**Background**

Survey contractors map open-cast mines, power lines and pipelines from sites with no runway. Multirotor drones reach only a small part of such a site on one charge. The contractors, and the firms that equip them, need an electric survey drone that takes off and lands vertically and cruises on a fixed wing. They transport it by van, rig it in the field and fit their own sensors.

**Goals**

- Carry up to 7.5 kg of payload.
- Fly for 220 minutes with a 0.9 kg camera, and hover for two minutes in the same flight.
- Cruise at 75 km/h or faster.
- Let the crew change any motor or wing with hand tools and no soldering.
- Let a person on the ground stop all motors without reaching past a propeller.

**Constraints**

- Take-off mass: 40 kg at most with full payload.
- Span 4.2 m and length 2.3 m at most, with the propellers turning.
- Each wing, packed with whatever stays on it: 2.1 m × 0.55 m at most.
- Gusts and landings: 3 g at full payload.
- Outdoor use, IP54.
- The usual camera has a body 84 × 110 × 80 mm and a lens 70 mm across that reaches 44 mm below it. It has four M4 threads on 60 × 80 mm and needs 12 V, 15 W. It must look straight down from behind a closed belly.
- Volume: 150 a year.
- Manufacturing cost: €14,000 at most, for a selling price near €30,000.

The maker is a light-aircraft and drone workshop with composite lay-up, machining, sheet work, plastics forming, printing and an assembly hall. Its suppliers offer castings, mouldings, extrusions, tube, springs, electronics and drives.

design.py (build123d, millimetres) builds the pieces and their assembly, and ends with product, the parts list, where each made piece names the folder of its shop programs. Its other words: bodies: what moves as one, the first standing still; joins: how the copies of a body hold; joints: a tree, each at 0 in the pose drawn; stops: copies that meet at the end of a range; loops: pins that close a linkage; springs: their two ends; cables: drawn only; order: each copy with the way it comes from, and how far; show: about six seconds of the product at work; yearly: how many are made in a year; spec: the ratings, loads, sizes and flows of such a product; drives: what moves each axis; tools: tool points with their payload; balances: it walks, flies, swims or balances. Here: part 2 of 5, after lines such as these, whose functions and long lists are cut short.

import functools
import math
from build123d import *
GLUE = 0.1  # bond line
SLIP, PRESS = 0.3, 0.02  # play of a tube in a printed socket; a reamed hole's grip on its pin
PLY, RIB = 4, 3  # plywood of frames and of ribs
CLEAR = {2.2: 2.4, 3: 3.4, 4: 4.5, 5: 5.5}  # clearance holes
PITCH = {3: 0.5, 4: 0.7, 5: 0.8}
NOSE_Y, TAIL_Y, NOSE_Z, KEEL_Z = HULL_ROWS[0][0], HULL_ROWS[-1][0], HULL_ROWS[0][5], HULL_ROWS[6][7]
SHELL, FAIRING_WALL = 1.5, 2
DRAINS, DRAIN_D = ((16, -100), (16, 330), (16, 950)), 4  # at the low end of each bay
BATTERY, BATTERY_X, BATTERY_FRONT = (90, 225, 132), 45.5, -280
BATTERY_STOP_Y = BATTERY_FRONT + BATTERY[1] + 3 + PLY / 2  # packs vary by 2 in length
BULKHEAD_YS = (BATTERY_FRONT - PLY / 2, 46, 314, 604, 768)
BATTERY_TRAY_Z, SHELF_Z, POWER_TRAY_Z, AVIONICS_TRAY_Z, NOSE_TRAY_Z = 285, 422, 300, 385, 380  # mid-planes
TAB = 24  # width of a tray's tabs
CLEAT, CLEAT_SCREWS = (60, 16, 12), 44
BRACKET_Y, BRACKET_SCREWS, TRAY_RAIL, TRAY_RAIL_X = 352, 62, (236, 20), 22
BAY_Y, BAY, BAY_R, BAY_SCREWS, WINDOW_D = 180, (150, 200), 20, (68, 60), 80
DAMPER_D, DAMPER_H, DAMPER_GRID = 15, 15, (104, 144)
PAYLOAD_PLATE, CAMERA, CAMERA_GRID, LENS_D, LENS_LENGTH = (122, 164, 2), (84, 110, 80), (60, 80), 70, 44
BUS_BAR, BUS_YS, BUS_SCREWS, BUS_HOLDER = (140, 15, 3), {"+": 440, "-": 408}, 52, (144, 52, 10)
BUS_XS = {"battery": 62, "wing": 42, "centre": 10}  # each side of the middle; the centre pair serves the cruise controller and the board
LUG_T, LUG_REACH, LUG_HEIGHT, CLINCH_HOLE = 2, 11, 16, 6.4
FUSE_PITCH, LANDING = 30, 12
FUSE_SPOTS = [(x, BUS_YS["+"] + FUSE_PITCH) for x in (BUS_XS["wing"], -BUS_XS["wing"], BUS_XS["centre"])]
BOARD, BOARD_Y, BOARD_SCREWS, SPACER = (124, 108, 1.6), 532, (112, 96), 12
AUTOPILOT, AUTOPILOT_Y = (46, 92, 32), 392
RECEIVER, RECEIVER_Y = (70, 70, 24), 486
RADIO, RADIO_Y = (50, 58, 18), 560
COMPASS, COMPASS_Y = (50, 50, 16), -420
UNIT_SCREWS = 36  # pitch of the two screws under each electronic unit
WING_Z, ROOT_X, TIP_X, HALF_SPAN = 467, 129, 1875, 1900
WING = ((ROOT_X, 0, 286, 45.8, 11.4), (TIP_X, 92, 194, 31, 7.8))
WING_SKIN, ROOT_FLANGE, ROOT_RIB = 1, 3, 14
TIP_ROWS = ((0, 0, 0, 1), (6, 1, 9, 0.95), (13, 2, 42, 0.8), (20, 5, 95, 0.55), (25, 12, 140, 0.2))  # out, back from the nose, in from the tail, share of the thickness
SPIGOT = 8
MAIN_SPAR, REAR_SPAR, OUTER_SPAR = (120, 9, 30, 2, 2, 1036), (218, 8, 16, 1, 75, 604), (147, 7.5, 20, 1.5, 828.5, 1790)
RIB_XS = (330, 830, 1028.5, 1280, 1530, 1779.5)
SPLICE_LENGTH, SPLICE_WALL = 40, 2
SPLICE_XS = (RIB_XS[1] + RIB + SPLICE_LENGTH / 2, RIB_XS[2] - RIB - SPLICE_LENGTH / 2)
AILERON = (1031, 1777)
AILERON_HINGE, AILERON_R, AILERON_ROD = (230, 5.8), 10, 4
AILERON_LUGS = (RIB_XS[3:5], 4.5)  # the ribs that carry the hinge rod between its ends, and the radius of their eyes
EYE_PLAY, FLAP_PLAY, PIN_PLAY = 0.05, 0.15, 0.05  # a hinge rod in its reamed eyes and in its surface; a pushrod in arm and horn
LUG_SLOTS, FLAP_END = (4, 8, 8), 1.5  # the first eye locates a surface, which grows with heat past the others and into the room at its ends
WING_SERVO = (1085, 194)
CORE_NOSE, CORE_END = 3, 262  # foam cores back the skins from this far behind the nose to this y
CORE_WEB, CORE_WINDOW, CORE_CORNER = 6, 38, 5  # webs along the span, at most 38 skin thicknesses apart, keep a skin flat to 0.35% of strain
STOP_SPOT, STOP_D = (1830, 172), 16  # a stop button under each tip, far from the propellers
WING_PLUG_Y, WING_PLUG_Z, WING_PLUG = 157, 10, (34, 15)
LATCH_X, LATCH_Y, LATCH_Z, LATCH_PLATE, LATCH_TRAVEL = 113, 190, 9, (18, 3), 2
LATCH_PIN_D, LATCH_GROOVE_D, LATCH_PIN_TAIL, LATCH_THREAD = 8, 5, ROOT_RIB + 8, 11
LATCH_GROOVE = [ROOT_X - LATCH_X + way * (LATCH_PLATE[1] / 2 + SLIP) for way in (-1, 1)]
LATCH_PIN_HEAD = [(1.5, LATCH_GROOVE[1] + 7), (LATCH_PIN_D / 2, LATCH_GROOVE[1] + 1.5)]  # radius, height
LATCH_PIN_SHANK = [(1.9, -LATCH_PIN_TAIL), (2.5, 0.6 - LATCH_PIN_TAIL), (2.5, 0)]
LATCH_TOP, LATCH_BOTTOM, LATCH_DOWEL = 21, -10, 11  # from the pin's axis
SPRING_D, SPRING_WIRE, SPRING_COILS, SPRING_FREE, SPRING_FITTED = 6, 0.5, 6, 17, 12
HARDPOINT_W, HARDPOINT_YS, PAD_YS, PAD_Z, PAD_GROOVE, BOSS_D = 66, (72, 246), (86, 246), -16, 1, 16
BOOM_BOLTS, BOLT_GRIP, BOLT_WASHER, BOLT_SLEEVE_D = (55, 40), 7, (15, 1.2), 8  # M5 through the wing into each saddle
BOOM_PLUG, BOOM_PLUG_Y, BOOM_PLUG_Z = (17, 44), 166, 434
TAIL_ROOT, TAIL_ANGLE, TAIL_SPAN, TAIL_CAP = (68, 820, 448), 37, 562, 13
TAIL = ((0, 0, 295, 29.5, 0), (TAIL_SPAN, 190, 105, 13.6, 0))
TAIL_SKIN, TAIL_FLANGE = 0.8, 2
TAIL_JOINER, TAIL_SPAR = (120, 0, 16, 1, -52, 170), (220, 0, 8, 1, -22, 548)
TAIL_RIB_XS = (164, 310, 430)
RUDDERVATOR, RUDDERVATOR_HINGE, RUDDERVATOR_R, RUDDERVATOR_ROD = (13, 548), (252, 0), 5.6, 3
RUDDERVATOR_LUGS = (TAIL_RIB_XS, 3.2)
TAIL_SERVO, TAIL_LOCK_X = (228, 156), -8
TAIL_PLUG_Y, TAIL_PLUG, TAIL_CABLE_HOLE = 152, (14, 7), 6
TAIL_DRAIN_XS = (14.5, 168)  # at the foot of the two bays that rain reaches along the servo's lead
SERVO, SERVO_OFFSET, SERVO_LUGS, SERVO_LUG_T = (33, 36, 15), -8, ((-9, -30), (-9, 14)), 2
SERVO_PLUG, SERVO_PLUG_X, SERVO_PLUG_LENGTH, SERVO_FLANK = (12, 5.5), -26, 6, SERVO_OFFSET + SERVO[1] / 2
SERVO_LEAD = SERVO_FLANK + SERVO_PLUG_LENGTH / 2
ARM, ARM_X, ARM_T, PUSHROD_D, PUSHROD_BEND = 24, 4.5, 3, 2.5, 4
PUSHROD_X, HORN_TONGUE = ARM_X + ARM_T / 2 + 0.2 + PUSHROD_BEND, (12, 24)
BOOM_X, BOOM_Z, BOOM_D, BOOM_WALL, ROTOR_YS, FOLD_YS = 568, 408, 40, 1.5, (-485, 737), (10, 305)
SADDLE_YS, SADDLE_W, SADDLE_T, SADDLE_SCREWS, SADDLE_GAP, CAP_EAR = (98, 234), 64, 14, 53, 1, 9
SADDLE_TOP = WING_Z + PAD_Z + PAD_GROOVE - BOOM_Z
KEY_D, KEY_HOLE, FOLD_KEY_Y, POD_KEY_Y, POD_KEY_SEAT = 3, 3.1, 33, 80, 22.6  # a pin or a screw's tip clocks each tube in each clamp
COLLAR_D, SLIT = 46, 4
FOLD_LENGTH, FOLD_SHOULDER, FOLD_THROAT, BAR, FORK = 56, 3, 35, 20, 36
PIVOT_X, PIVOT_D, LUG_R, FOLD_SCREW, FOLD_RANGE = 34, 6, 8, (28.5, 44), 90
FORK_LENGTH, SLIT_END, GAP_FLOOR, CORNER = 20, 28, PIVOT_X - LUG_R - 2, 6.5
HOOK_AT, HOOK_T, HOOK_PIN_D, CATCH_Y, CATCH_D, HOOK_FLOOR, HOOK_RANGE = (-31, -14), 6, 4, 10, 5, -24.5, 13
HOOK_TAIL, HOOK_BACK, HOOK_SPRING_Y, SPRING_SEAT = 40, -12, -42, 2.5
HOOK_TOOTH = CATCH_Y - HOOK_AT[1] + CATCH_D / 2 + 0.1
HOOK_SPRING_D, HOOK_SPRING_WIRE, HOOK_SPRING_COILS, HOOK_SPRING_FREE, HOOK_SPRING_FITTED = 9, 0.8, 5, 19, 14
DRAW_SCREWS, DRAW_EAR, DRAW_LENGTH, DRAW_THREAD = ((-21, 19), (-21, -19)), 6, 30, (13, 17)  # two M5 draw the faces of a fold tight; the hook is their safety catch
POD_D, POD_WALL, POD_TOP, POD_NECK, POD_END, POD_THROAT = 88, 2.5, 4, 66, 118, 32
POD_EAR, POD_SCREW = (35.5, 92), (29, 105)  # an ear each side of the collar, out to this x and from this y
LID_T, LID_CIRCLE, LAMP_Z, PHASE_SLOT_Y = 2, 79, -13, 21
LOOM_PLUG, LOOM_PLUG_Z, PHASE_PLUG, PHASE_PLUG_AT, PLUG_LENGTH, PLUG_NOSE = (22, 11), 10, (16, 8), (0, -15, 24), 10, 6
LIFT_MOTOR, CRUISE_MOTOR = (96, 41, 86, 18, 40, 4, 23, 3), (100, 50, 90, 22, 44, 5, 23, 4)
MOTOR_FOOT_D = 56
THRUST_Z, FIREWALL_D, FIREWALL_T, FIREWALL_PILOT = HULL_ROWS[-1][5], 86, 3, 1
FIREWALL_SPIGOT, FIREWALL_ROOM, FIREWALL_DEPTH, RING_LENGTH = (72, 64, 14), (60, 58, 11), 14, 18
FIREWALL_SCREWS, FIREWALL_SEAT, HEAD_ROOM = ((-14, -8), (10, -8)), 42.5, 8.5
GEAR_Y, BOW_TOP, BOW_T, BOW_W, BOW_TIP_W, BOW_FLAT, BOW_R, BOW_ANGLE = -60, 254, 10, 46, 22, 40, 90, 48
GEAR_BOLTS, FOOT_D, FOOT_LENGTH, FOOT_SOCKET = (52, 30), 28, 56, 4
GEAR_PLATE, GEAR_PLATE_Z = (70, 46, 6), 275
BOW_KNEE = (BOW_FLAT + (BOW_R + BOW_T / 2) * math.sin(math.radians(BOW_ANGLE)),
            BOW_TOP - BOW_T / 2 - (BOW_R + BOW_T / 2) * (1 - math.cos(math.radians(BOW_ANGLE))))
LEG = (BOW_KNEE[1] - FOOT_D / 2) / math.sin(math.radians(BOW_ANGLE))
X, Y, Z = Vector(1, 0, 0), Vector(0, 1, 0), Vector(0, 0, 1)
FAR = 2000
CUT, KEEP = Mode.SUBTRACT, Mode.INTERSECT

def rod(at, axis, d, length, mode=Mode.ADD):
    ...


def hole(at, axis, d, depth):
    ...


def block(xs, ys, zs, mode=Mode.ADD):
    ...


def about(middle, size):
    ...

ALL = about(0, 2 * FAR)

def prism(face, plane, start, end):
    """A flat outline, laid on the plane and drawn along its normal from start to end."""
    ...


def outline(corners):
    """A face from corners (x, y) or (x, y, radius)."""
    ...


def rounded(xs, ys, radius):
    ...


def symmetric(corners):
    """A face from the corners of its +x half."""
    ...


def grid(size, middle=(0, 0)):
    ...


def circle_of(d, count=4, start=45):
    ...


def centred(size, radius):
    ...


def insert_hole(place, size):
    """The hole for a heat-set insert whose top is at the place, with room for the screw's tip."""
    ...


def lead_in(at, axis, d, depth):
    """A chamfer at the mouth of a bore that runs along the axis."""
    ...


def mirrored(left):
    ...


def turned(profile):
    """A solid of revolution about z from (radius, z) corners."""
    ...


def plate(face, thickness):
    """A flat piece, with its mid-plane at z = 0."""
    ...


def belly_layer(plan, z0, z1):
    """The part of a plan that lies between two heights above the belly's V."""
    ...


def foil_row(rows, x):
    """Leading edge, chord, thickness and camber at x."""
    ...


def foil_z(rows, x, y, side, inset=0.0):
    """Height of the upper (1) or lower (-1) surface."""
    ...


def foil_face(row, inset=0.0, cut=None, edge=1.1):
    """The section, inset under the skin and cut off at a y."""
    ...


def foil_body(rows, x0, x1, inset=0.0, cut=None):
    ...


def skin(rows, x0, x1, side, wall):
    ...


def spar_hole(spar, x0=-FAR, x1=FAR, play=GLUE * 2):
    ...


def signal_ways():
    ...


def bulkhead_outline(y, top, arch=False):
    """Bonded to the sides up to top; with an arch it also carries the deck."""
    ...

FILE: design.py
def tray_outline(bay, front_half, rear_half, tab_xs):
    """A tray between two bulkheads, with tabs through both."""
    y0, y1 = BULKHEAD_YS[bay] + PLY / 2 + GLUE, BULKHEAD_YS[bay + 1] - PLY / 2 - GLUE
    with BuildSketch() as tray:
        add(symmetric([(front_half, y0, 3), (rear_half, y1, 3)]))
        with Locations([(x, y) for x in tab_xs for y in (y0, y1)]):
            Rectangle(TAB, 2 * PLY)
    return tray.sketch


def unit_holes(*ys):
    with Locations([(0, at) for y in ys for at in about(y, UNIT_SCREWS)]):
        Circle(CLEAR[3] / 2, mode=CUT)


def make_battery_tray():
    half = BATTERY_X + BATTERY[0] / 2
    with BuildSketch() as tray:
        add(tray_outline(0, half, half, (-40, 40)))
        with Locations([(x, BATTERY_FRONT + y) for x in (-BATTERY_X, BATTERY_X) for y in (40, 103, 166)]):
            RectangleRounded(56, 44, 10, mode=CUT)
        with Locations((0, BATTERY_STOP_Y)):
            Rectangle(TAB * 2 + 0.2, PLY + 0.2, mode=CUT)
    return plate(tray.sketch, PLY)


def make_gear_frame():
    """Stands on the battery tray over the gear block, leads the landing load into the sides, and stops the packs."""
    half, floor = BATTERY_X + BATTERY[0] / 2 + SLIP, BATTERY_TRAY_Z + PLY / 2 + GLUE
    with BuildSketch() as web:
        add(bulkhead_outline(BATTERY_STOP_Y, 410))
        add([rounded((-half, half), (0, floor), 0.5), rounded((-92, 92), (328, FAR), 30)], mode=CUT)
        with Locations((0, floor)):
            Rectangle(2 * TAB, 2 * PLY)
        signal_ways()
    return plate(web.sketch, PLY)


def make_payload_shelf():
    with BuildSketch() as shelf:
        add(tray_outline(1, 78, 78, (-50, 50)))
        with Locations(grid(DAMPER_GRID, (0, BAY_Y))):
            Circle(CLEAR[4] / 2, mode=CUT)
        with Locations((0, BAY_Y)):
            RectangleRounded(50, 200, 20, mode=CUT)
    return plate(shelf.sketch, PLY)


def make_power_tray():
    with BuildSketch() as tray:
        add(tray_outline(2, 80, 62, (-40, 40)))
        with Locations(grid(BOARD_SCREWS, (0, BOARD_Y))):
            Circle(CLEAR[3] / 2, mode=CUT)
        for ys in ((336, BUS_YS["-"] - 12), (BUS_YS["+"] + 12, 582)):
            add(rounded(about(0, 84), ys, 20), mode=CUT)
    return plate(tray.sketch, PLY)


CLEAT_YS = (BULKHEAD_YS[0] - PLY / 2 - GLUE - CLEAT[1] / 2, BULKHEAD_YS[3] + PLY / 2 + GLUE + CLEAT[1] / 2)
TRAY_SPOTS = [[(x, y) for x in about(0, pitch)] for pitch, y in ((CLEAT_SCREWS, CLEAT_YS[0]), (CLEAT_SCREWS, CLEAT_YS[1]), (BRACKET_SCREWS, BRACKET_Y))]


def make_tray_cleat():
    with BuildPart() as cleat:
        Box(*CLEAT, align=(Align.CENTER, Align.CENTER, Align.MAX))
        block(about(0, CLEAT_SCREWS - 12), (2 - CLEAT[1] / 2, FAR), (-2, -FAR), CUT)
        for x in about(0, CLEAT_SCREWS):
            insert_hole(Pos(x, 0, 0), 3)
    return cleat.part


def make_tray_bracket():
    """Bonded to the rear bulkhead; its arms bring the tray's front screws out from under the deck."""
    wall, top = BULKHEAD_YS[2] + PLY / 2 + GLUE, AVIONICS_TRAY_Z - PLY / 2
    with BuildPart() as bracket:
        block(about(0, BRACKET_SCREWS + 9), (wall, wall + 3), (top - CLEAT[2], top + 20))
        for x, y in TRAY_SPOTS[2]:
            add(prism(outline([(wall, top - CLEAT[2]), (y + 5, top - CLEAT[2]), (y + 5, top), (y - 10, top), (wall + 3, top + 20), (wall, top + 20)]), Plane.YZ, *about(x, 9)))
            insert_hole(Pos(x, y, top), 3)
        add(prism(rounded(about(0, BRACKET_SCREWS - 9), (top - 4, FAR), 6), Plane.XZ, *ALL), mode=CUT)
    return bracket.part


def make_avionics_tray():
    """Screwed down at both ends; it lifts out with its units."""
    half, ear = CLEAT[0] / 2, BRACKET_SCREWS / 2 + 6
    with BuildSketch() as tray:
        add(symmetric([(ear, BRACKET_Y - 7, 3), (ear, BRACKET_Y + 6, 3), (half, BRACKET_Y + 13), (half, CLEAT_YS[1] + CLEAT[1] / 2, 3)]))
        with Locations(TRAY_SPOTS[1] + TRAY_SPOTS[2]):
            Circle(CLEAR[3] / 2, mode=CUT)
        unit_holes(AUTOPILOT_Y, RECEIVER_Y, RADIO_Y)
    return plate(tray.sketch, PLY)


def make_tray_rail():
    """On edge under the avionics tray, it keeps the tray's first mode above the blades' passing."""
    length, depth = TRAY_RAIL
    return plate(symmetric([(length / 2, 0), (length / 2, -8), (length / 2 - 40, -depth)]), PLY)


def make_nose_tray():
    """Holds the compass and the second antenna out in the nose, far from the heavy leads."""
    with BuildSketch() as tray:
        add(symmetric([(CLEAT[0] / 2, CLEAT_YS[0] + CLEAT[1] / 2 - SLIP, 3), (COMPASS[0] / 2 - 5, COMPASS_Y - COMPASS[1] / 2, 12)]))
        with Locations(TRAY_SPOTS[0]):
            Circle(CLEAR[3] / 2, mode=CUT)
        unit_holes(COMPASS_Y)
    return plate(tray.sketch, PLY)


BUS_HOLES = sorted(side * x for x in BUS_XS.values() for side in (1, -1))


def make_bus_bar():
    """Tinned copper, 45 mm2, with a clinch nut under each lug."""
    with BuildPart() as bar:
        Box(*BUS_BAR)
        with Locations([(x, 0) for x in BUS_HOLES]):
            Hole(CLINCH_HOLE / 2)
        with Locations([(x, 0) for x in about(0, BUS_SCREWS)]):
            Hole(CLEAR[3] / 2)
    return bar.part


def make_fuse_landing():
    """Tinned copper, with a clinch nut under the fuse and the lug."""
    with BuildPart() as landing:
        Box(LANDING, LANDING, BUS_BAR[2])
        hole((0, 0, -BUS_BAR[2]), Z, CLINCH_HOLE, 2 * BUS_BAR[2])
    return landing.part


def make_bus_holder():
    """Bonded on the power tray; a wall keeps a tool from bridging the two bars."""
    width, length, height = BUS_HOLDER
    middle = sum(BUS_YS.values()) / 2
    with BuildPart() as holder:
        add(prism(rounded(about(0, width), about(middle, length), 4), Plane.XY, 0, 2))
        block(about(0, width), about(middle, 2.5), (0, height + LUG_HEIGHT))
        for x, y in FUSE_SPOTS:  # two cheeks keep each landing from turning
            block(about(x, LANDING + 4), (BUS_YS["+"], y + LANDING / 2 + 1), (0, height))
            for side in (1, -1):
                block((x + side * (LANDING / 2 + GLUE), x + side * (LANDING / 2 + 2)), about(y, LANDING), (height - 1, height + 2))
            hole((x, y, height), -Z, 10, height - 2)
        for y in BUS_YS.values():
            block(about(0, BUS_BAR[0]), about(y, BUS_BAR[1]), (0, height))
            for x in BUS_HOLES:
                hole((x, y, height), -Z, 10, height - 2)
            for x in about(0, BUS_SCREWS):
                insert_hole(Pos(x, y, height), 3)
    return holder.part


def make_payload_plate():
    with BuildSketch() as carrier:
        RectangleRounded(*PAYLOAD_PLATE[:2], 9)
        with Locations(grid(DAMPER_GRID) + grid(CAMERA_GRID)):
            Circle(CLEAR[4] / 2, mode=CUT)
        RectangleRounded(40, 120, 12, mode=CUT)
    return plate(carrier.sketch, PAYLOAD_PLATE[2])


def motor_windows():
    """Four openings under a motor, for air and for its phases."""
    return [Rot(0, 0, 90 * k) * phase_slot() for k in range(4)]


def make_firewall():
    """The motor is screwed to it on the bench; z = 0 is the face that bears on the tail."""
    with BuildPart() as cup:
        add(prism(centred(FIREWALL_SPIGOT[:2], FIREWALL_SPIGOT[2]), Plane.XY, -FIREWALL_DEPTH, 0))
        add(prism(centred(FIREWALL_ROOM[:2], FIREWALL_ROOM[2]), Plane.XY, -FIREWALL_DEPTH, 0), mode=CUT)
        rod((0, 0, 0), Z, FIREWALL_D, FIREWALL_T + FIREWALL_PILOT)
        hole((0, 0, FIREWALL_T), Z, MOTOR_FOOT_D + GLUE, FIREWALL_PILOT)
        hole((0, 0, 0), Z, 20, FIREWALL_T)
        for x, y in circle_of(CRUISE_MOTOR[4]):
            hole((x, y, 0), Z, CLEAR[5], FIREWALL_T)
        add([prism(window, Plane.XY, 0, FIREWALL_T) for window in motor_windows()], mode=CUT)
        for y, z in FIREWALL_SCREWS:
            hole((-FIREWALL_SEAT, y, z), X, 4, 2 * FIREWALL_SEAT)
    return cup.part


def make_power_board():
    with BuildPart() as board:
        with BuildSketch():
            RectangleRounded(*BOARD[:2], 4)
            with Locations(grid(BOARD_SCREWS)):
                Circle(1.6, mode=CUT)
        extrude(amount=BOARD[2])
    return board.part


# ---------------------------------------------------------------- landing gear
def leg_place():
    """At the left knee of the bow, with x down the leg."""
    return Pos(BOW_KNEE[0], 0, BOW_KNEE[1]) * Rot(0, BOW_ANGLE, 0)


def make_landing_bow():
    leg = symmetric([(BOW_W / 2, 0), (BOW_TIP_W / 2, LEG - FOOT_D), (BOW_TIP_W / 2, LEG + FOOT_SOCKET)])
    with BuildPart() as bow:
        block((0, BOW_FLAT), about(0, BOW_W), (BOW_TOP - BOW_T, BOW_TOP))
        revolve(bow.faces().sort_by(Axis.X)[-1], Axis((BOW_FLAT, 0, BOW_TOP - BOW_T - BOW_R), Y), BOW_ANGLE)
        add(prism(leg, Plane(leg_place() * Rot(0, 0, -90)), *about(0, BOW_T)))
        mirror(about=Plane.YZ)
        for x, y in grid(GEAR_BOLTS):
            hole((x, y, BOW_TOP), -Z, CLEAR[5], BOW_T)
    return bow.part


def make_foot():
    """Its x runs down the leg."""
    with BuildPart() as foot:
        Cylinder(FOOT_D / 2, FOOT_LENGTH, rotation=(90, 0, 0))
        fillet(foot.edges().filter_by(GeomType.CIRCLE), FOOT_D / 2 - 4)
        add(prism(rounded(about(0, BOW_TIP_W + 6), about(0, BOW_T + 6), 3), Plane.YZ, -FOOT_D / 2 - 8, 0))
        block((-FOOT_D, FOOT_SOCKET), about(0, BOW_TIP_W + 2 * GLUE), about(0, BOW_T + 2 * GLUE), CUT)
    return foot.part


def make_gear_saddle():
    """Levels the belly for the bow."""
    with BuildPart() as saddle:
        add(belly_layer(rounded(about(0, 2 * BOW_FLAT), about(0, BOW_W + 6), 6), -20, -GLUE))
        block(ALL, ALL, (BOW_TOP, FAR), KEEP)
        for x, y in grid(GEAR_BOLTS):
            hole((x, y, BOW_TOP), Z, CLEAR[5], 20)
    return saddle.part


def make_gear_block():
    """Clamped between the bow and the gear plate; its webs box the belly to the battery tray as far as the main bulkhead."""
    reach = BULKHEAD_YS[1] - PLY / 2 - GLUE - GEAR_Y
    with BuildPart() as pad:
        add(belly_layer(rounded(about(0, 170), about(0, BOW_W + 10), 4), SHELL + GLUE, 40))
        for x in (-80, -30, 30, 80):
            add(belly_layer(rounded(about(x, 3), (0, reach), 0.5), SHELL + GLUE, 40))
        block(ALL, ALL, (0, BATTERY_TRAY_Z - PLY / 2 - GLUE), KEEP)
        for x, width, floor in ((-60, 42, 8), (0, 34, 5), (60, 42, 8)):
            add(prism(rounded(about(x, width), about(0, BOW_W + 4), 5), Plane.XY, KEEL_Z + floor, FAR), mode=CUT)
        add(prism(centred([size + 2 * GLUE for size in GEAR_PLATE[:2]], 4), Plane.XY, GEAR_PLATE_Z - GEAR_PLATE[2] / 2, FAR), mode=CUT)
        for x, y in grid(GEAR_BOLTS):
            hole((x, y, 0), Z, CLEAR[5], FAR)
    return pad.part


def make_gear_plate():
    """Tapped for the bow's bolts."""
    with BuildSketch() as backing:
        RectangleRounded(*GEAR_PLATE[:2], 4)
        RectangleRounded(34, 26, 6, mode=CUT)
        with Locations(grid(GEAR_BOLTS)):
            Circle(2.5, mode=CUT)
    return plate(backing.sketch, GEAR_PLATE[2])


def flap_cutout(span, hinge, shroud):
    """Where a skin is cut back for a control surface; it shrouds the surface's nose to just ahead of the hinge."""
    return outline([(span[0] - 1, hinge[0] - shroud, 1.5), (span[1] + 1, hinge[0] - shroud, 1.5), (span[1] + 1, 400), (span[0] - 1, 400)])


def servo_plan(servo, margin):
    """The servo's bay in plan: case, lugs and arm."""
    return rounded((servo[0] - SERVO[0] - 2 - margin, servo[0] + 9 + margin), about(servo[1] + SERVO_OFFSET, SERVO[1] + 17 + 2 * margin), 4 + margin)


def arm_slot(servo):
    return rounded(about(servo[0] + ARM_X, ARM_T + 3), about(servo[1], 28), 2)


def pad_plan(margin):
    return rounded(about(0, HARDPOINT_W + 2 * margin), (PAD_YS[0] - margin, PAD_YS[1] + margin), 4 + margin)


def wing_cutouts(side):
    flap = flap_cutout(AILERON, AILERON_HINGE, 6)
    if side > 0:
        return [flap, *(Face(Wire.make_circle(BOSS_D / 2 + 0.3, Plane((BOOM_X, y, 0)))) for y in SADDLE_YS)]
    return [flap, Pos(BOOM_X, 0) * pad_plan(0.3), servo_plan(WING_SERVO, 0.3), Face(Wire.make_circle(STOP_D / 2 + 0.2, Plane((*STOP_SPOT, 0))))]


@functools.cache
def wing_skin(side):
    with BuildPart() as shell:
        add(skin(WING, ROOT_X + ROOT_FLANGE, TIP_X, side, WING_SKIN))
        add([prism(face, Plane.XY, -50, 50) for face in wing_cutouts(side)], mode=CUT)
    return shell.part


def make_left_upper_skin():
    return wing_skin(1)


def make_left_lower_skin():
    return wing_skin(-1)


def make_right_upper_skin():
    return mirrored(wing_skin(1))


def make_right_lower_skin():
    return mirrored(wing_skin(-1))


def rib(rows, wall, x, cut, bores, windows, eye=None):
    """A plywood rib with bores (y, z, diameter), lightening windows (from y, to y) and an eye (y, z, radius) for a hinge rod."""
    x += RIB / 2
    with BuildSketch() as web:
        add(foil_face(foil_row(rows, x), wall + GLUE, cut))
        if eye:
            with Locations((eye[0] - 10, eye[1])):
                SlotCenterToCenter(20, 2 * eye[2])
        for y, z, d in bores:
            with Locations((y, z)):
                Circle(d / 2, mode=CUT)
        for ys in windows:
            top, bottom = min(foil_z(rows, x, y, 1, wall + 3) for y in ys), max(foil_z(rows, x, y, -1, wall + 3) for y in ys)
            add(rounded(ys, (bottom, top), min(5, (top - bottom) / 2 - 0.5)), mode=CUT)
    return plate(web.sketch, RIB)


def bores_at(x, *spars):
    return [(*spar[:2], spar[2] + 2 * GLUE) for spar in spars if spar[4] < x < spar[5]]


WEB_Y = AILERON_HINGE[0] - AILERON_R - 1.5 - RIB / 2
TAIL_WEB_Y = RUDDERVATOR_HINGE[0] - RUDDERVATOR_R - 1 - RIB / 2


def wing_rib(number):
    x = RIB_XS[number]
    bores = bores_at(x, MAIN_SPAR, REAR_SPAR, OUTER_SPAR)
    if abs(x - AILERON[0]) < RIB or abs(x - AILERON[1]) < RIB:
        bores.append((*AILERON_HINGE, AILERON_ROD + GLUE))
    front = (foil_row(WING, x)[0] + 18, (MAIN_SPAR if x < MAIN_SPAR[5] else OUTER_SPAR)[0] - 21)
    rear = (161, 212 if x < AILERON[0] else 202) if x > OUTER_SPAR[4] else (139, 202)
    windows = [front, rear] if front[1] - front[0] > 15 else [rear]
    if x in AILERON_LUGS[0]:
        return rib(WING, WING_SKIN, x, WEB_Y - RIB / 2 - GLUE, [*bores, (*AILERON_HINGE, AILERON_ROD + EYE_PLAY)], windows, (*AILERON_HINGE, AILERON_LUGS[1]))
    return rib(WING, WING_SKIN, x, 262, bores, windows)


def make_wing_rib_a():
    return wing_rib(0)


def make_wing_rib_b():
    return wing_rib(1)


def make_wing_rib_c():
    return wing_rib(2)


def make_wing_rib_d():
    return wing_rib(3)


def make_wing_rib_e():
    return wing_rib(4)


def make_wing_rib_f():
    return wing_rib(5)


def core_plan(rows, span, cut):
    return outline([*((x, foil_row(rows, x)[0] + CORE_NOSE) for x in span), *((x, cut) for x in reversed(span))])


def core_windows(rows, wall, span, cut, spars, ducts):
    """The openings (xs, ys) through a core: evenly between its slots, and over a wide duct."""
    slots = sorted([about(y, d + 2 * GLUE) for y, _, d, *_ in spars] + [ys for ys, _ in ducts])
    edges = [foil_row(rows, span[1])[0] + CORE_NOSE, *(y for ys in slots for y in ys), cut]
    windows = [ys for ys, _ in ducts]
    for front, rear in zip(edges[::2], edges[1::2]):
        count = max(1, math.ceil((rear - front - CORE_WEB) / (CORE_WINDOW * wall + CORE_WEB)))
        pitch = (rear - front - CORE_WEB) / count
        windows += [(front + k * pitch + CORE_WEB, front + (k + 1) * pitch) for k in range(count)]
    return [((span[0] + CORE_WEB, span[1] - CORE_WEB), ys) for ys in sorted(windows) if ys[1] - ys[0] > 2 * CORE_CORNER + 1]


def core(rows, wall, span, cut, spars, ducts):
    """Foam that stands in a bay and backs both skins. It drops over the spars; ducts (ys, top) for the leads open downward too."""
    with BuildPart() as foam:
        add(foil_body(rows, *span, wall + GLUE, cut))
        add(prism(core_plan(rows, span, cut), Plane.XY, -50, 50), mode=KEEP)
        for y, z, d, *_ in spars:
            add(prism(rounded(about(y, d + 2 * GLUE), (-FAR, z + d / 2 + GLUE), d / 2 + GLUE - 0.001), Plane.YZ, *ALL), mode=CUT)
        for ys, top in ducts:
            block(ALL, ys, (-50, top), CUT)
        add([prism(rounded(xs, ys, CORE_CORNER), Plane.XY, -50, 50) for xs, ys in core_windows(rows, wall, span, cut, spars, ducts)], mode=CUT)
    return foam.part


def bay(start, end):
    return start + GLUE, end - GLUE


RIB_FACES, HARDPOINT_FACES, WEB_FACE = [about(x, RIB) for x in RIB_XS], about(BOOM_X, HARDPOINT_W), WEB_Y - RIB / 2 - GLUE
ROOT_DUCT, MIDDLE_DUCT, SERVO_DUCT = ((140, 176), 17), ((140, 178), 11), ((162, 172), 10)
LATCH_DUCT = ((182, 204), LATCH_Z + 6)  # room for the latch pin's nut

# span, rear edge, spars, ducts
WING_CORES = [(bay(ROOT_X + ROOT_RIB, RIB_FACES[0][0]), CORE_END, (MAIN_SPAR, REAR_SPAR), [ROOT_DUCT, LATCH_DUCT]),
              (bay(RIB_FACES[0][1], HARDPOINT_FACES[0]), CORE_END, (MAIN_SPAR, REAR_SPAR), [ROOT_DUCT]),
              (bay(REAR_SPAR[5], RIB_FACES[1][0]), CORE_END, (MAIN_SPAR,), [MIDDLE_DUCT]),
              (bay(SPLICE_XS[0] + SPLICE_LENGTH / 2, SPLICE_XS[1] - SPLICE_LENGTH / 2), CORE_END, (MAIN_SPAR, OUTER_SPAR), [((130, 140), 7), SERVO_DUCT]),
              (bay(WING_SERVO[0] + 14, RIB_FACES[3][0]), WEB_FACE, (OUTER_SPAR,), []),
              (bay(RIB_FACES[3][1], RIB_FACES[4][0]), WEB_FACE, (OUTER_SPAR,), []),
              (bay(RIB_FACES[4][1], RIB_FACES[5][0]), WEB_FACE, (OUTER_SPAR,), [])]


@functools.cache
def wing_core(number):
    return core(WING, WING_SKIN, *WING_CORES[number])


def make_left_core_a():
    return wing_core(0)


def make_right_core_a():
    return mirrored(wing_core(0))


def make_left_core_b():
    return wing_core(1)


def make_right_core_b():
    return mirrored(wing_core(1))


def make_left_core_c():
    return wing_core(2)


def make_right_core_c():
    return mirrored(wing_core(2))


def make_left_core_d():
    return wing_core(3)


def make_right_core_d():
    return mirrored(wing_core(3))


def make_left_core_e():
    return wing_core(4)


def make_right_core_e():
    return mirrored(wing_core(4))


def make_left_core_f():
    return wing_core(5)


def make_right_core_f():
    return mirrored(wing_core(5))


def make_left_core_g():
    return wing_core(6)


def make_right_core_g():
    return mirrored(wing_core(6))


def make_spar_splice():
    """Bonded round the main and the outer spar at each end of their overlap."""
    (y, z, main, *_), (outer_y, outer_z, outer, *_) = MAIN_SPAR, OUTER_SPAR
    with BuildSketch() as collar:
        add(Pos(y, z) * teardrop(main / 2 + GLUE + SPLICE_WALL, (outer_y - y, outer_z - z), outer / 2 + GLUE + SPLICE_WALL))
        for *at, d in bores_at(SPLICE_XS[0], MAIN_SPAR, OUTER_SPAR):
            with Locations(tuple(at)):
                Circle(d / 2, mode=CUT)
    return plate(collar.sketch, SPLICE_LENGTH)


def hinge_web(rows, wall, span, hinge, lugs, y):
    """The rear spar that closes a panel ahead of its control surface, slotted for the ribs' eyes."""
    xs = [span[0] - 0.9 + (span[1] - span[0] + 1.8) * k / 4 for k in range(5)]
    with BuildSketch() as web:
        add(outline([(x, foil_z(rows, x, y + RIB / 2, side, wall + 1.5 * GLUE)) for side in (-1, 1) for x in xs[::-side]]))
        with Locations([(x, hinge[1]) for x in lugs[0]]):
            Rectangle(RIB + SLIP, 2 * lugs[1] + SLIP, mode=CUT)
    return plate(web.sketch, RIB)


def make_aileron_web():
    return hinge_web(WING, WING_SKIN, AILERON, AILERON_HINGE, AILERON_LUGS, WEB_Y)


def plug_hole(y, z, size, x0, x1):
    add(prism(rounded(about(y, size[0] + 2 * GLUE), about(z, size[1] + 2 * GLUE), 2), Plane.YZ, x0, x1), mode=CUT)


@functools.cache
def make_left_root_rib():
    with BuildPart() as root:
        add(prism(foil_face(WING[0][1:], 0.3), Plane.YZ, ROOT_X, ROOT_X + ROOT_FLANGE - GLUE))
        add(foil_body(WING, ROOT_X + 1, ROOT_X + ROOT_RIB, WING_SKIN + GLUE, 268))
        add(prism(foil_face(WING[0][1:], 4, MAIN_SPAR[0] - 20), Plane.YZ, ROOT_X + 2, FAR), mode=CUT)
        spar_hole(MAIN_SPAR)
        spar_hole(REAR_SPAR)
        plug_hole(WING_PLUG_Y, WING_PLUG_Z, WING_PLUG, 0, FAR)
        hole((0, LATCH_Y, LATCH_Z), X, 5.2, FAR)
    return root.part


def make_right_root_rib():
    return mirrored(make_left_root_rib())


BOSS_TOPS = [PAD_Z + PAD_GROOVE + length - BOLT_GRIP - BOLT_WASHER[1] for length in BOOM_BOLTS]


def boom_plug_plan(play):
    return rounded(about(0, BOOM_PLUG[0] + 2 * play), about(BOOM_PLUG_Y, BOOM_PLUG[1] + 2 * play), 2 + play)


def make_boom_hardpoint():
    """Two ribs round the spars, a pillar for each of the boom's bolts, a pad grooved for the saddles, and a chute for the boom's socket."""
    half, outboard, mouth, face = HARDPOINT_W / 2, BOOM_X + HARDPOINT_W / 2, BOOM_Z + BOOM_D / 2 + 0.5 - WING_Z, BOOM_PLUG_Z - WING_Z
    section = foil_face(foil_row(WING, outboard), WING_SKIN + GLUE, HARDPOINT_YS[1]) & rounded((HARDPOINT_YS[0], FAR), ALL, 1)
    with BuildPart() as point:
        add(prism(pad_plan(0), Plane.XY, PAD_Z, -2))
        add(prism(pad_plan(-2), Plane.XY, PAD_Z + 3, 0), mode=CUT)
        add([prism(section, Plane.YZ, *xs) for xs in ((-half, 5 - half), (half - 5, half))])
        for y, z, d, *_ in (MAIN_SPAR, REAR_SPAR):
            rod((1 - half, y, z), X, d + 4, HARDPOINT_W - 2)
        for y, top in zip(SADDLE_YS, BOSS_TOPS):
            block((1 - half, half - 1), about(y, 4), (PAD_Z, foil_z(WING, outboard, y, 1, WING_SKIN + 1)))
            block((1 - half, half - 1), about(y, SADDLE_T + 3), (PAD_Z, PAD_Z + 4))
            rod((0, y, PAD_Z), Z, BOSS_D, top - PAD_Z)
            hole((0, y, PAD_Z), Z, BOLT_SLEEVE_D + 2 * GLUE, FAR)
            block(ALL, about(y, SADDLE_T + SLIP), (PAD_Z, PAD_Z + PAD_GROOVE), CUT)
        add(prism(boom_plug_plan(2.5), Plane.XY, mouth, PAD_Z))
        add([prism(boom_plug_plan(GLUE), Plane.XY, face, 0), prism(boom_plug_plan(0.8), Plane.XY, mouth, face)], mode=CUT)
        add(prism(rounded((139, 202), (-3, 19), 5), Plane.YZ, *ALL), mode=CUT)
        spar_hole(MAIN_SPAR)
        spar_hole(REAR_SPAR)
    return point.part


def tip_cap(rows, x, shape, scale=1.0):
    """A rounded end on a panel."""
    nose, chord, thickness, camber = foil_row(rows, x)
    sections = [Plane.YZ.offset(x + GLUE + out * scale * (1 - GLUE / shape[-1][0])) * foil_face((nose + back, chord - back - short, thickness * share, camber * (0.4 + 0.6 * share)))
                for out, back, short, share in shape]
    return Solid.make_loft([face.outer_wire() for face in sections])


@functools.cache
def make_left_tip_lens():
    with BuildPart() as lens:
        add(tip_cap(WING, TIP_X, TIP_ROWS))
        add(foil_body(WING, TIP_X - SPIGOT, TIP_X + 1, WING_SKIN + GLUE, 262))
        add(foil_body(WING, TIP_X - SPIGOT - 1, TIP_X + 1.5, 3.5, 215), mode=CUT)
        hole((TIP_X, *OUTER_SPAR[:2]), X, 5 + GLUE, 11)
    return lens.part


def make_right_tip_lens():
    return mirrored(make_left_tip_lens())


# ---------------------------------------------------------------- control surfaces and their linkage
def teardrop(nose_r, tail, tail_r):
    """The outline round a circle at the origin and a smaller one at the tail."""
    tail = Vector(*tail)
    way, lean = tail.normalized(), math.degrees(math.acos((nose_r - tail_r) / tail.length))
    up, down = way.rotate(Axis.Z, lean), way.rotate(Axis.Z, -lean)
    return Face(Wire([Edge.make_three_point_arc(up * nose_r, way * -nose_r, down * nose_r), Edge.make_line(down * nose_r, tail + down * tail_r),
                      Edge.make_three_point_arc(tail + down * tail_r, tail + way * tail_r, tail + up * tail_r), Edge.make_line(tail + up * tail_r, up * nose_r)]))


def flap_tail(rows, hinge):
    return Vector(sum(rows[0][1:3]) - hinge[0] - 1.1, -hinge[1])


def flap_section(rows, hinge, radius, rod_d):
    tail, wall = flap_tail(rows, hinge), 1
    with BuildSketch() as room:
        add(teardrop(radius - wall, tail * ((radius - wall - 0.6) / (radius - 1.1)), 0.6))
        Rectangle(wall, 2 * radius, mode=CUT)
        Circle((rod_d + FLAP_PLAY) / 2 + wall, mode=CUT)
    with BuildSketch() as section:
        add(teardrop(radius, tail, 1.1))
        add([Face(cell.outer_wire().offset_2d(-0.5).offset_2d(0.5)) for cell in room.faces()], mode=CUT)
        Circle((rod_d + FLAP_PLAY) / 2, mode=CUT)
    return section.sketch


def horn_slot(x):
    return rounded(about(x, ARM_T + GLUE), (HORN_TONGUE[0] - 1.6, HORN_TONGUE[1] + 1.6), ARM_T / 2)


def flap(section, span, servo, lugs):
    """Its hinge is the x axis."""
    with BuildPart() as surface:
        add(prism(section, Plane.YZ, span[0] + FLAP_END, span[1] - FLAP_END))
        add(prism(horn_slot(servo[0] + ARM_X), Plane.XY, -20, 20), mode=CUT)
        for x, width in zip(lugs[0], LUG_SLOTS):
            add(prism(rounded(about(x, width), (-20, lugs[1] + 0.5 + width / 2), width / 2 - 0.01), Plane.XY, -20, 20), mode=CUT)
    return surface.part


AILERON_SHAPE = (WING, AILERON_HINGE, AILERON_R, AILERON_ROD)
RUDDERVATOR_SHAPE = (TAIL, RUDDERVATOR_HINGE, RUDDERVATOR_R, RUDDERVATOR_ROD)


@functools.cache
def make_left_aileron():
    return flap(flap_section(*AILERON_SHAPE), AILERON, WING_SERVO, AILERON_LUGS)


def make_right_aileron():
    return mirrored(make_left_aileron())


@functools.cache
def make_left_ruddervator():
    return flap(flap_section(*RUDDERVATOR_SHAPE), RUDDERVATOR, TAIL_SERVO, RUDDERVATOR_LUGS)


def make_right_ruddervator():
    return mirrored(make_left_ruddervator())


def horn(rows, hinge, radius, _):
    """Its tongue goes through both walls of the surface; its eye lies an arm's length under the hinge."""
    body = teardrop(radius + GLUE, flap_tail(rows, hinge), 1.1 + GLUE)
    with BuildSketch() as blade:
        add(outline([(5, 0), (5, -radius), (-3.6, -ARM + 2.7), (2.7, -ARM - 3.6), (HORN_TONGUE[1] + 5, -radius), (HORN_TONGUE[1] + 5, -hinge[1] / 2)]))
        with Locations((0, -ARM)):
            Circle(4.5)
        add(body, mode=CUT)
        add(body & outline([(y, z) for y, z in ((HORN_TONGUE[0], -20), (HORN_TONGUE[1], -20), (HORN_TONGUE[1], 20), (HORN_TONGUE[0], 20))]))
        with Locations((0, -ARM)):
            Circle((PUSHROD_D + PIN_PLAY) / 2, mode=CUT)
    return plate(blade.sketch, ARM_T)


def make_aileron_horn():
    return horn(*AILERON_SHAPE)


def make_ruddervator_horn():
    return horn(*RUDDERVATOR_SHAPE)


def pushrod(length):
    """Wire with both ends bent through arm and horn."""
    with BuildPart() as wire:
        with BuildLine() as path:
            FilletPolyline((0, 0), (PUSHROD_X, 0), (PUSHROD_X, length), (0, length), radius=PUSHROD_BEND)
        with BuildSketch(Plane.YZ):
            Circle(PUSHROD_D / 2)
        sweep(path=path.wire())
    return wire.part


def make_aileron_pushrod():
    return pushrod(AILERON_HINGE[0] - WING_SERVO[1])


def make_ruddervator_pushrod():
    return pushrod(RUDDERVATOR_HINGE[0] - TAIL_SERVO[1])


def servo_pocket(servo, z, way):
    """Room for a servo that goes in from above (way 1) or below (-1), with its screws, arm, plug and lead."""
    x, y = servo
    block((x - SERVO[0] - 0.3, x + 0.3), about(y + SERVO_OFFSET, SERVO[1] + 0.6), (z - way * (SERVO[2] / 2 + 0.2), way * 50), CUT)
    block((x, x + ARM_X + 3), about(y, 28), (z + 6 if way < 0 else 50, -50), CUT)
    for dx, dy in SERVO_LUGS:
        block(about(x + dx, 10.6), about(y + dy, 8.6), (z - way * SERVO_LUG_T / 2, way * 50), CUT)
        hole((x + dx, y + dy, z), Z * -way, 1.7, 9.2)
    block((x - SERVO[0] - 0.3, x + SERVO_PLUG_X + 7), about(y + SERVO_LEAD, SERVO_PLUG_LENGTH + 1), (z - way * 3.5, way * 50), CUT)
    block((x - 60, x - SERVO[0]), about(y + SERVO_LEAD, SERVO_PLUG_LENGTH + 1), about(z, 7), CUT)


@functools.cache
def make_left_servo_frame():
    """Bonded between the wing's skins."""
    x, y = WING_SERVO
    with BuildPart() as frame:
        add(foil_body(WING, AILERON[0] - 1 + GLUE, x + 14, WING_SKIN + GLUE, WEB_Y - RIB / 2 - GLUE))
        block(ALL, (OUTER_SPAR[0] + OUTER_SPAR[2] / 2 + 0.3, FAR), ALL, KEEP)
        servo_pocket(WING_SERVO, AILERON_HINGE[1], -1)
        block((0, x - SERVO[0] - 3), about(y + SERVO_OFFSET - 3, 34), about(AILERON_HINGE[1] + 2, 16), CUT)
    return frame.part


def make_right_servo_frame():
    return mirrored(make_left_servo_frame())


COVER_SEAT = AILERON_HINGE[1] - SERVO_LUG_T / 2 - 2  # where the screws of the wing servo bear


@functools.cache
def make_left_servo_cover():
    """Flush with the lower skin; its two posts clamp the servo's lugs."""
    x, y = WING_SERVO
    with BuildPart() as cover:
        add(skin(WING, x - 60, x + 20, -1, WING_SKIN))
        add(prism(servo_plan(WING_SERVO, 0), Plane.XY, -50, 50), mode=KEEP)
        for dx, dy in SERVO_LUGS:
            foot = foil_z(WING, x + dx, y + dy, -1, WING_SKIN / 2)
            rod((x + dx, y + dy, foot), Z, 7.4, COVER_SEAT + 2 - foot)
            hole((x + dx, y + dy, COVER_SEAT), -Z, 4.8, 20)
            hole((x + dx, y + dy, 0), Z, CLEAR[2.2], 20)
        add(prism(rounded(about(x + ARM_X, ARM_T + 2), about(y, 28), 2), Plane.XY, -50, 50), mode=CUT)
    return cover.part


def make_right_servo_cover():
    return mirrored(make_left_servo_cover())


# ---------------------------------------------------------------- wing latch
def make_wing_latch_pin():
    """M5 in the root rib; its cone pushes the latch plate down until that drops into the groove."""
    r, floor, (near, far) = LATCH_PIN_D / 2, LATCH_GROOVE_D / 2, LATCH_GROOVE
    return turned([(0, -LATCH_PIN_TAIL), *LATCH_PIN_SHANK, (r, 0), (r, near), (floor, near), (floor, far), (r, far), *reversed(LATCH_PIN_HEAD), (0, LATCH_PIN_HEAD[0][1])])


def make_wing_latch_plate():
    """From the pin's axis; its top is the button, its tang holds the spring."""
    half, eye = LATCH_PLATE[0] / 2, LATCH_PIN_D + 1.2
    with BuildSketch() as slider:
        add(symmetric([(1.5, LATCH_BOTTOM - 4), (1.5, LATCH_BOTTOM), (half, LATCH_BOTTOM, 1), (half, LATCH_TOP, 2)]))
        with Locations((0, (eye - LATCH_GROOVE_D) / 2 - 0.05)):
            Circle(eye / 2, mode=CUT)
        with Locations((0, LATCH_DOWEL + LATCH_TRAVEL / 2)):
            SlotOverall(3 + LATCH_TRAVEL, 3.2, rotation=90, mode=CUT)
    return plate(slider.sketch, LATCH_PLATE[1])


def make_latch_spring():
    return tube(SPRING_D, SPRING_WIRE, SPRING_FITTED)


# ---------------------------------------------------------------- tail panels
def tail_cutouts(side):
    flap = flap_cutout(RUDDERVATOR, RUDDERVATOR_HINGE, 4)
    if side > 0:
        return [flap, servo_plan(TAIL_SERVO, 2.3)]
    return [flap, arm_slot(TAIL_SERVO), *(Face(Wire.make_circle(DRAIN_D / 2, Plane((x, TAIL_PLUG_Y, 0)))) for x in TAIL_DRAIN_XS)]


@functools.cache
def tail_skin(side):
    with BuildPart() as shell:
        add(skin(TAIL, TAIL_FLANGE, TAIL_SPAN, side, TAIL_SKIN))
        add([prism(face, Plane.XY, -50, 50) for face in tail_cutouts(side)], mode=CUT)
    return shell.part


def make_left_tail_inner_skin():
    return tail_skin(1)


def make_left_tail_outer_skin():
    return tail_skin(-1)


def make_right_tail_inner_skin():
    return mirrored(tail_skin(1))


def make_right_tail_outer_skin():
    return mirrored(tail_skin(-1))


def make_tail_root_rib():
    end = RUDDERVATOR[0] - 1
    with BuildPart() as root:
        add(prism(foil_face(TAIL[0][1:], 0.3), Plane.YZ, 0, TAIL_FLANGE - GLUE))
        add(foil_body(TAIL, 1, end, TAIL_SKIN + GLUE, 274))
        add(prism(foil_face(foil_row(TAIL, end), 3, TAIL_JOINER[0] - 13), Plane.YZ, 1.5, FAR), mode=CUT)
        add(prism(rounded((166, 210), (-6, 6), 4), Plane.YZ, 1.5, FAR), mode=CUT)
        spar_hole(TAIL_JOINER)
        spar_hole(TAIL_SPAR)
        plug_hole(TAIL_PLUG_Y, 0, TAIL_PLUG, *ALL)
        hole((3, *RUDDERVATOR_HINGE), X, RUDDERVATOR_ROD + GLUE, end)
    return root.part


def tail_rib(number):
    x = TAIL_RIB_XS[number]
    front = TAIL_JOINER[0] + 16 if x < TAIL_JOINER[5] else foil_row(TAIL, x)[0] + 18
    bores = [*bores_at(x, TAIL_JOINER, TAIL_SPAR), (*RUDDERVATOR_HINGE, RUDDERVATOR_ROD + EYE_PLAY)]
    return rib(TAIL, TAIL_SKIN, x, TAIL_WEB_Y - RIB / 2 - GLUE, bores, [(front, TAIL_SPAR[0] - 14)], (*RUDDERVATOR_HINGE, RUDDERVATOR_LUGS[1]))


def make_tail_rib_a():
    return tail_rib(0)


def make_tail_rib_b():
    return tail_rib(1)


def make_tail_rib_c():
    return tail_rib(2)


TAIL_FACES, TAIL_WEB_FACE, TAIL_DUCT = [about(x, RIB) for x in TAIL_RIB_XS], TAIL_WEB_Y - RIB / 2 - GLUE, ((146, 176), 2.5)
TAIL_CORES = [(bay(RUDDERVATOR[0] - 1, TAIL_FACES[0][0]), TAIL_WEB_FACE, (TAIL_JOINER, TAIL_SPAR), [TAIL_DUCT]),
              (bay(TAIL_SERVO[0] + 11, TAIL_FACES[1][0]), TAIL_WEB_FACE, (TAIL_SPAR,), []),
              (bay(TAIL_FACES[1][1], TAIL_FACES[2][0]), TAIL_WEB_FACE, (TAIL_SPAR,), [])]


def make_tail_core_a():
    return core(TAIL, TAIL_SKIN, *TAIL_CORES[0])


def make_tail_core_b():
    return core(TAIL, TAIL_SKIN, *TAIL_CORES[1])


def make_tail_core_c():
    return core(TAIL, TAIL_SKIN, *TAIL_CORES[2])


def make_ruddervator_web():
    return hinge_web(TAIL, TAIL_SKIN, RUDDERVATOR, RUDDERVATOR_HINGE, RUDDERVATOR_LUGS, TAIL_WEB_Y)


def make_tail_tip():
    with BuildPart() as cap:
        add(tip_cap(TAIL, TAIL_SPAN, ((0, 0, 0, 1), (5, 2, 0.5, 0.94), (9, 6, 1.5, 0.76), (12, 11, 3, 0.45), (TAIL_CAP, 16, 5, 0.2))))
        add(prism(foil_face(TAIL[1][1:], TAIL_SKIN + GLUE, 278), Plane.YZ, RUDDERVATOR[1] + 1, TAIL_SPAN + 1))
        hole((RUDDERVATOR[1], *RUDDERVATOR_HINGE), X, RUDDERVATOR_ROD + GLUE, 11)
    return cap.part


@functools.cache
def make_left_tail_servo_frame():
    """Bonded to the outer skin and flush with the inner one."""
    x = TAIL_SERVO[0]
    with BuildPart() as frame:
        add(foil_body(TAIL, x - 60, x + 20, TAIL_SKIN + GLUE, 230))
        add(foil_body(TAIL, x - 60, x + 20) & Solid.make_box(FAR, FAR, 50))
        add(prism(servo_plan(TAIL_SERVO, 2), Plane.XY, -50, 50), mode=KEEP)
        servo_pocket(TAIL_SERVO, 0, 1)
    return frame.part


def make_right_tail_servo_frame():
    return mirrored(make_left_tail_servo_frame())


# ---------------------------------------------------------------- booms; these pieces have the tube's axis along y
def collar_section(*bars):
    """A collar seen along the tube, with bars (xs, zs, radius) blended into it."""
    with BuildSketch() as section:
        Circle(COLLAR_D / 2)
        for xs, zs, _ in bars:
            add(outline([(xs[0], zs[0]), (xs[1], zs[0]), (xs[1], zs[1]), (xs[0], zs[1])]))
        fillet([v for v in section.vertices() if abs(Vector(v).length - COLLAR_D / 2) < 1e-3 and min(abs(v.X), abs(v.Y)) > 1], bars[0][2])
    return section.sketch


def along_tube(section, y0, y1):
    return prism(section, Plane.XZ, -y1, -y0)


def slit(x, end, mouth):
    """A slit with a round end, across the plane that it is drawn on."""
    return rounded(about(x, SLIT), sorted((end, mouth + math.copysign(SLIT, mouth - end))), SLIT / 2 - 0.01)


def fold_plan(way):
    """The fork (way 1) or the knuckle (-1) from above: hinge lug, clamp ear, and the lug for the latch."""
    inner, outer, ear, tip, latch_lug = PIVOT_X - LUG_R, PIVOT_X + LUG_R, FOLD_SCREW[0] + 6.5, 0.4 - LUG_R, 17 if way > 0 else 22
    corners = [(inner, 0), (inner, tip, 3.5), (outer, tip, LUG_R), (outer, FORK_LENGTH, 4), (inner + 1.5, 29, CORNER), (ear, FOLD_SCREW[1] - 6, 5), (ear, FOLD_SCREW[1] + 7, 5),
               (inner - 1, FOLD_LENGTH), (HOOK_FLOOR, FOLD_LENGTH), (HOOK_FLOOR, latch_lug + 6, CORNER), (HOOK_AT[0] - 6, latch_lug, 4), (HOOK_AT[0] - 6, 0)]
    return outline([(c[0], way * c[1], *c[2:]) for c in corners])


def fold_clamp(way):
    """The tube's seat, the slit and its screw, the groove for the hook, and the thread of the screw that clocks the tube."""
    hole((0, way * FOLD_SHOULDER, 0), Y * way, BOOM_D, FOLD_LENGTH)
    hole((0, -FOLD_LENGTH, 0), Y, FOLD_THROAT, 2 * FOLD_LENGTH)
    lead_in((0, way * FOLD_LENGTH, 0), Y * -way, BOOM_D, 0.5)
    add(prism(slit(0, way * SLIT_END, way * FOLD_LENGTH), Plane((0, 0, 0), x_dir=Z, z_dir=-X), -FAR, -BOOM_D / 2 + 1), mode=CUT)
    hole((FOLD_SCREW[0], way * FOLD_SCREW[1], 0), Z, CLEAR[5], BAR)
    hole((FOLD_SCREW[0], way * FOLD_SCREW[1], 0), -Z, 5, BAR)
    block((-FAR, HOOK_FLOOR), ALL, about(0, HOOK_T + 0.3), CUT)
    hole((0, way * FOLD_KEY_Y, 0), -X, KEY_D, -HOOK_FLOOR)


def fold_section(hinge_bar):
    return collar_section(((-45, 0), about(0, BAR), CORNER), ((0, 45), about(0, hinge_bar), CORNER))


def fold_face(hinge_bar):
    """The section next to the joint, with an ear for each draw screw."""
    x, z = DRAW_SCREWS[0]
    edge, top = x - DRAW_EAR, z + DRAW_EAR
    ear = [(0, COLLAR_D / 2), (edge, top + 0.5, DRAW_EAR), (edge, BAR / 2, CORNER), (-45, BAR / 2)]
    with BuildSketch() as section:
        add(fold_section(hinge_bar))
        add(outline([*ear, *((c[0], -c[1], *c[2:]) for c in reversed(ear))]))
    return section.sketch


def make_fold_knuckle():
    """The half of a fold that swings with the arm; the faces meet at y = 0."""
    with BuildPart() as knuckle:
        add(along_tube(fold_section(BAR), -FOLD_LENGTH, -FORK_LENGTH))
        add(along_tube(fold_face(BAR), -FORK_LENGTH, LUG_R))
        add(prism(fold_plan(-1), Plane.XY, *ALL), mode=KEEP)
        fold_clamp(-1)
        hole((PIVOT_X, 0, -BAR), Z, PIVOT_D + 0.05, 2 * BAR)
        hole((*HOOK_AT, -BAR), Z, HOOK_PIN_D - PRESS, 2 * BAR)
        hole((HOOK_FLOOR, HOOK_SPRING_Y, 0), X, HOOK_SPRING_D + 0.3, SPRING_SEAT)
        for x, z in DRAW_SCREWS:
            hole((x, 0, z), -Y, CLEAR[5], FORK_LENGTH)
    return knuckle.part


def knuckle_gap():
    """The fork's mouth seen from the side; the knuckle stops on its floor, between two reliefs."""
    half, relief = BAR / 2 + 0.1, 5.2
    return symmetric([(half, -20), (half, LUG_R + 3, 2.55), (half - relief, LUG_R + 3, 2.55), (half - relief, LUG_R)])


def make_fold_fork():
    """The half of a fold that stays on the centre tube."""
    with BuildPart() as fork:
        add(along_tube(fold_section(BAR), FORK_LENGTH, FOLD_LENGTH))
        add(along_tube(fold_face(FORK), -LUG_R, FORK_LENGTH))
        add(prism(fold_plan(1), Plane.XY, *ALL), mode=KEEP)
        fold_clamp(1)
        add(prism(knuckle_gap(), Plane((0, 0, 0), x_dir=Z, z_dir=-X), -FAR, -GAP_FLOOR), mode=CUT)
        hole((PIVOT_X, 0, -FORK), Z, PIVOT_D - PRESS, 2 * FORK)
        hole((HOOK_AT[0], CATCH_Y, -BAR), Z, CATCH_D - PRESS, 2 * BAR)
        for x, z in DRAW_SCREWS:
            hole((x, 0, z), Y, 5, DRAW_THREAD[0])
            hole((x, 0, z), Y, 5 - PITCH[5], DRAW_THREAD[1])
    return fork.part


HOOK_SEAT = HOOK_FLOOR + SPRING_SEAT - HOOK_SPRING_FITTED - HOOK_AT[0]


def make_fold_hook():
    """From its pivot: ahead, a toe that stops on the knuckle, and a ramp and a tooth for the catch pin; behind, a thumb pad and a tang inside the spring."""
    tooth, nose, shank, spring = HOOK_TOOTH, CATCH_D / 2, -CATCH_D / 2 - SLIP, HOOK_SPRING_Y - HOOK_AT[1]
    turn, toe, notch = math.radians(HOOK_RANGE), HOOK_FLOOR - HOOK_AT[0], HOOK_SPRING_D / 2 + 0.6
    heel = (toe - HOOK_TAIL * math.sin(turn)) / math.cos(turn)
    with BuildSketch() as hook:
        add(outline([(4.5, -5, 3), (toe, 4), (toe, 11, 1), (shank, 16), (shank, tooth, 2), (nose, tooth), (nose, tooth + 2), (-5, tooth + 13, 1.5), (HOOK_BACK, tooth + 7, 4),
                     (HOOK_BACK, -HOOK_TAIL, 2), (heel, -HOOK_TAIL), (heel, spring - notch), (HOOK_SEAT, spring - notch), (HOOK_SEAT, spring - 1.5), (HOOK_SEAT + 4, spring - 1, 0.5),
                     (HOOK_SEAT + 4, spring + 1, 0.5), (HOOK_SEAT, spring + 1.5), (HOOK_SEAT, spring + notch), (heel, spring + notch), (heel, -14)]))
        Circle(HOOK_PIN_D / 2 + 0.025, mode=CUT)
    return plate(hook.sketch, HOOK_T)


def make_hook_spring():
    return tube(HOOK_SPRING_D, HOOK_SPRING_WIRE, HOOK_SPRING_FITTED)


SADDLE_THREAD, CAP_THREAD = (10, 13), (13, 16)  # depth tapped and drilled


def make_boom_saddle():
    """Tapped for the wing's bolt and the cap's screws; a pin under the bolt clocks the tube."""
    with BuildPart() as saddle:
        with BuildSketch(Plane.XZ):
            add(rounded(about(0, SADDLE_W), (SADDLE_GAP / 2, SADDLE_TOP), 1))
            Circle(BOOM_D / 2, mode=CUT)
            for x in (-16.5, 16.5):
                add(rounded(about(x, 20), (BOOM_D / 2 + 3, SADDLE_TOP - 4), 4.5), mode=CUT)
        extrude(amount=SADDLE_T / 2, both=True)
        for size, (thread, drilled), spots_, z, way in ((5, SADDLE_THREAD, [0], SADDLE_TOP, -Z), (4, CAP_THREAD, about(0, SADDLE_SCREWS), SADDLE_GAP / 2, Z)):
            for x in spots_:
                hole((x, 0, z), way, size, thread)
                hole((x, 0, z), way, size - PITCH[size], drilled)
        hole((0, 0, 0), Z, KEY_D - PRESS, SADDLE_TOP)
    return saddle.part


def make_saddle_cap():
    with BuildPart() as cap:
        with BuildSketch(Plane.XZ):
            add(collar_section((about(0, SADDLE_W), about(0, 2 * CAP_EAR), 2.1)))
            add(outline([(-FAR, -SADDLE_GAP / 2), (FAR, -SADDLE_GAP / 2), (0, FAR)]), mode=CUT)
            Circle(BOOM_D / 2, mode=CUT)
        extrude(amount=SADDLE_T / 2, both=True)
        for x in about(0, SADDLE_SCREWS):
            hole((x, 0, 0), -Z, CLEAR[4], COLLAR_D)
    return cap.part


def pod_plan(inset, end, blend):
    """A drum under the motor, with a neck toward the tube."""
    with BuildSketch() as plan:
        Circle(POD_D / 2 - inset)
        with Locations((0, end / 2)):
            Rectangle(COLLAR_D - 2 * inset, end)
        fillet([v for v in plan.vertices() if 10 < v.Y < end - 1], blend)
    return plan.sketch


POD_DECK = COLLAR_D / 2
LID_SCREWS = circle_of(LID_CIRCLE, start=45)[2:] + circle_of(LID_CIRCLE, 2, 25)[:1] + circle_of(LID_CIRCLE, 2, 155)[:1]


def pod_pocket():
    with BuildSketch() as pocket:
        add(pod_plan(POD_WALL, POD_NECK - 6, 30 + POD_WALL))
        fillet(pocket.vertices().group_by(Axis.Y)[-1], CORNER)
        with Locations(LID_SCREWS):
            Circle(4, mode=CUT)
        fillet([v for v in pocket.vertices() if any(abs((Vector(v) - Vector(*s)).length - 4) < 1e-3 for s in LID_SCREWS) and Vector(v).length > POD_D / 2 - POD_WALL - 0.01], CORNER)
    return pocket.sketch


def pod_collar():
    return collar_section((about(0, 2 * POD_EAR[0] + 4), about(0, BAR), CORNER))


def pod_outline():
    """The pod from above, with its ears."""
    half, (ear, start) = COLLAR_D / 2, POD_EAR
    with BuildSketch() as plan:
        add(pod_plan(0, POD_NECK, 30))
        add(symmetric([(half, POD_NECK - 1), (half, start, CORNER), (ear, start, 5), (ear, POD_END, 5)]))
    return plan.sketch


def phase_slot():
    return rounded((-8, 8), about(PHASE_SLOT_Y, 7), 3.4)


def phase_plug_slot():
    """In the pod's deck, under the motor's foot; the plug on the motor's leads passes through it."""
    return rounded(about(0, PHASE_PLUG[0] + 2), about(PHASE_SLOT_Y, PHASE_PLUG[1] + 2), 3)
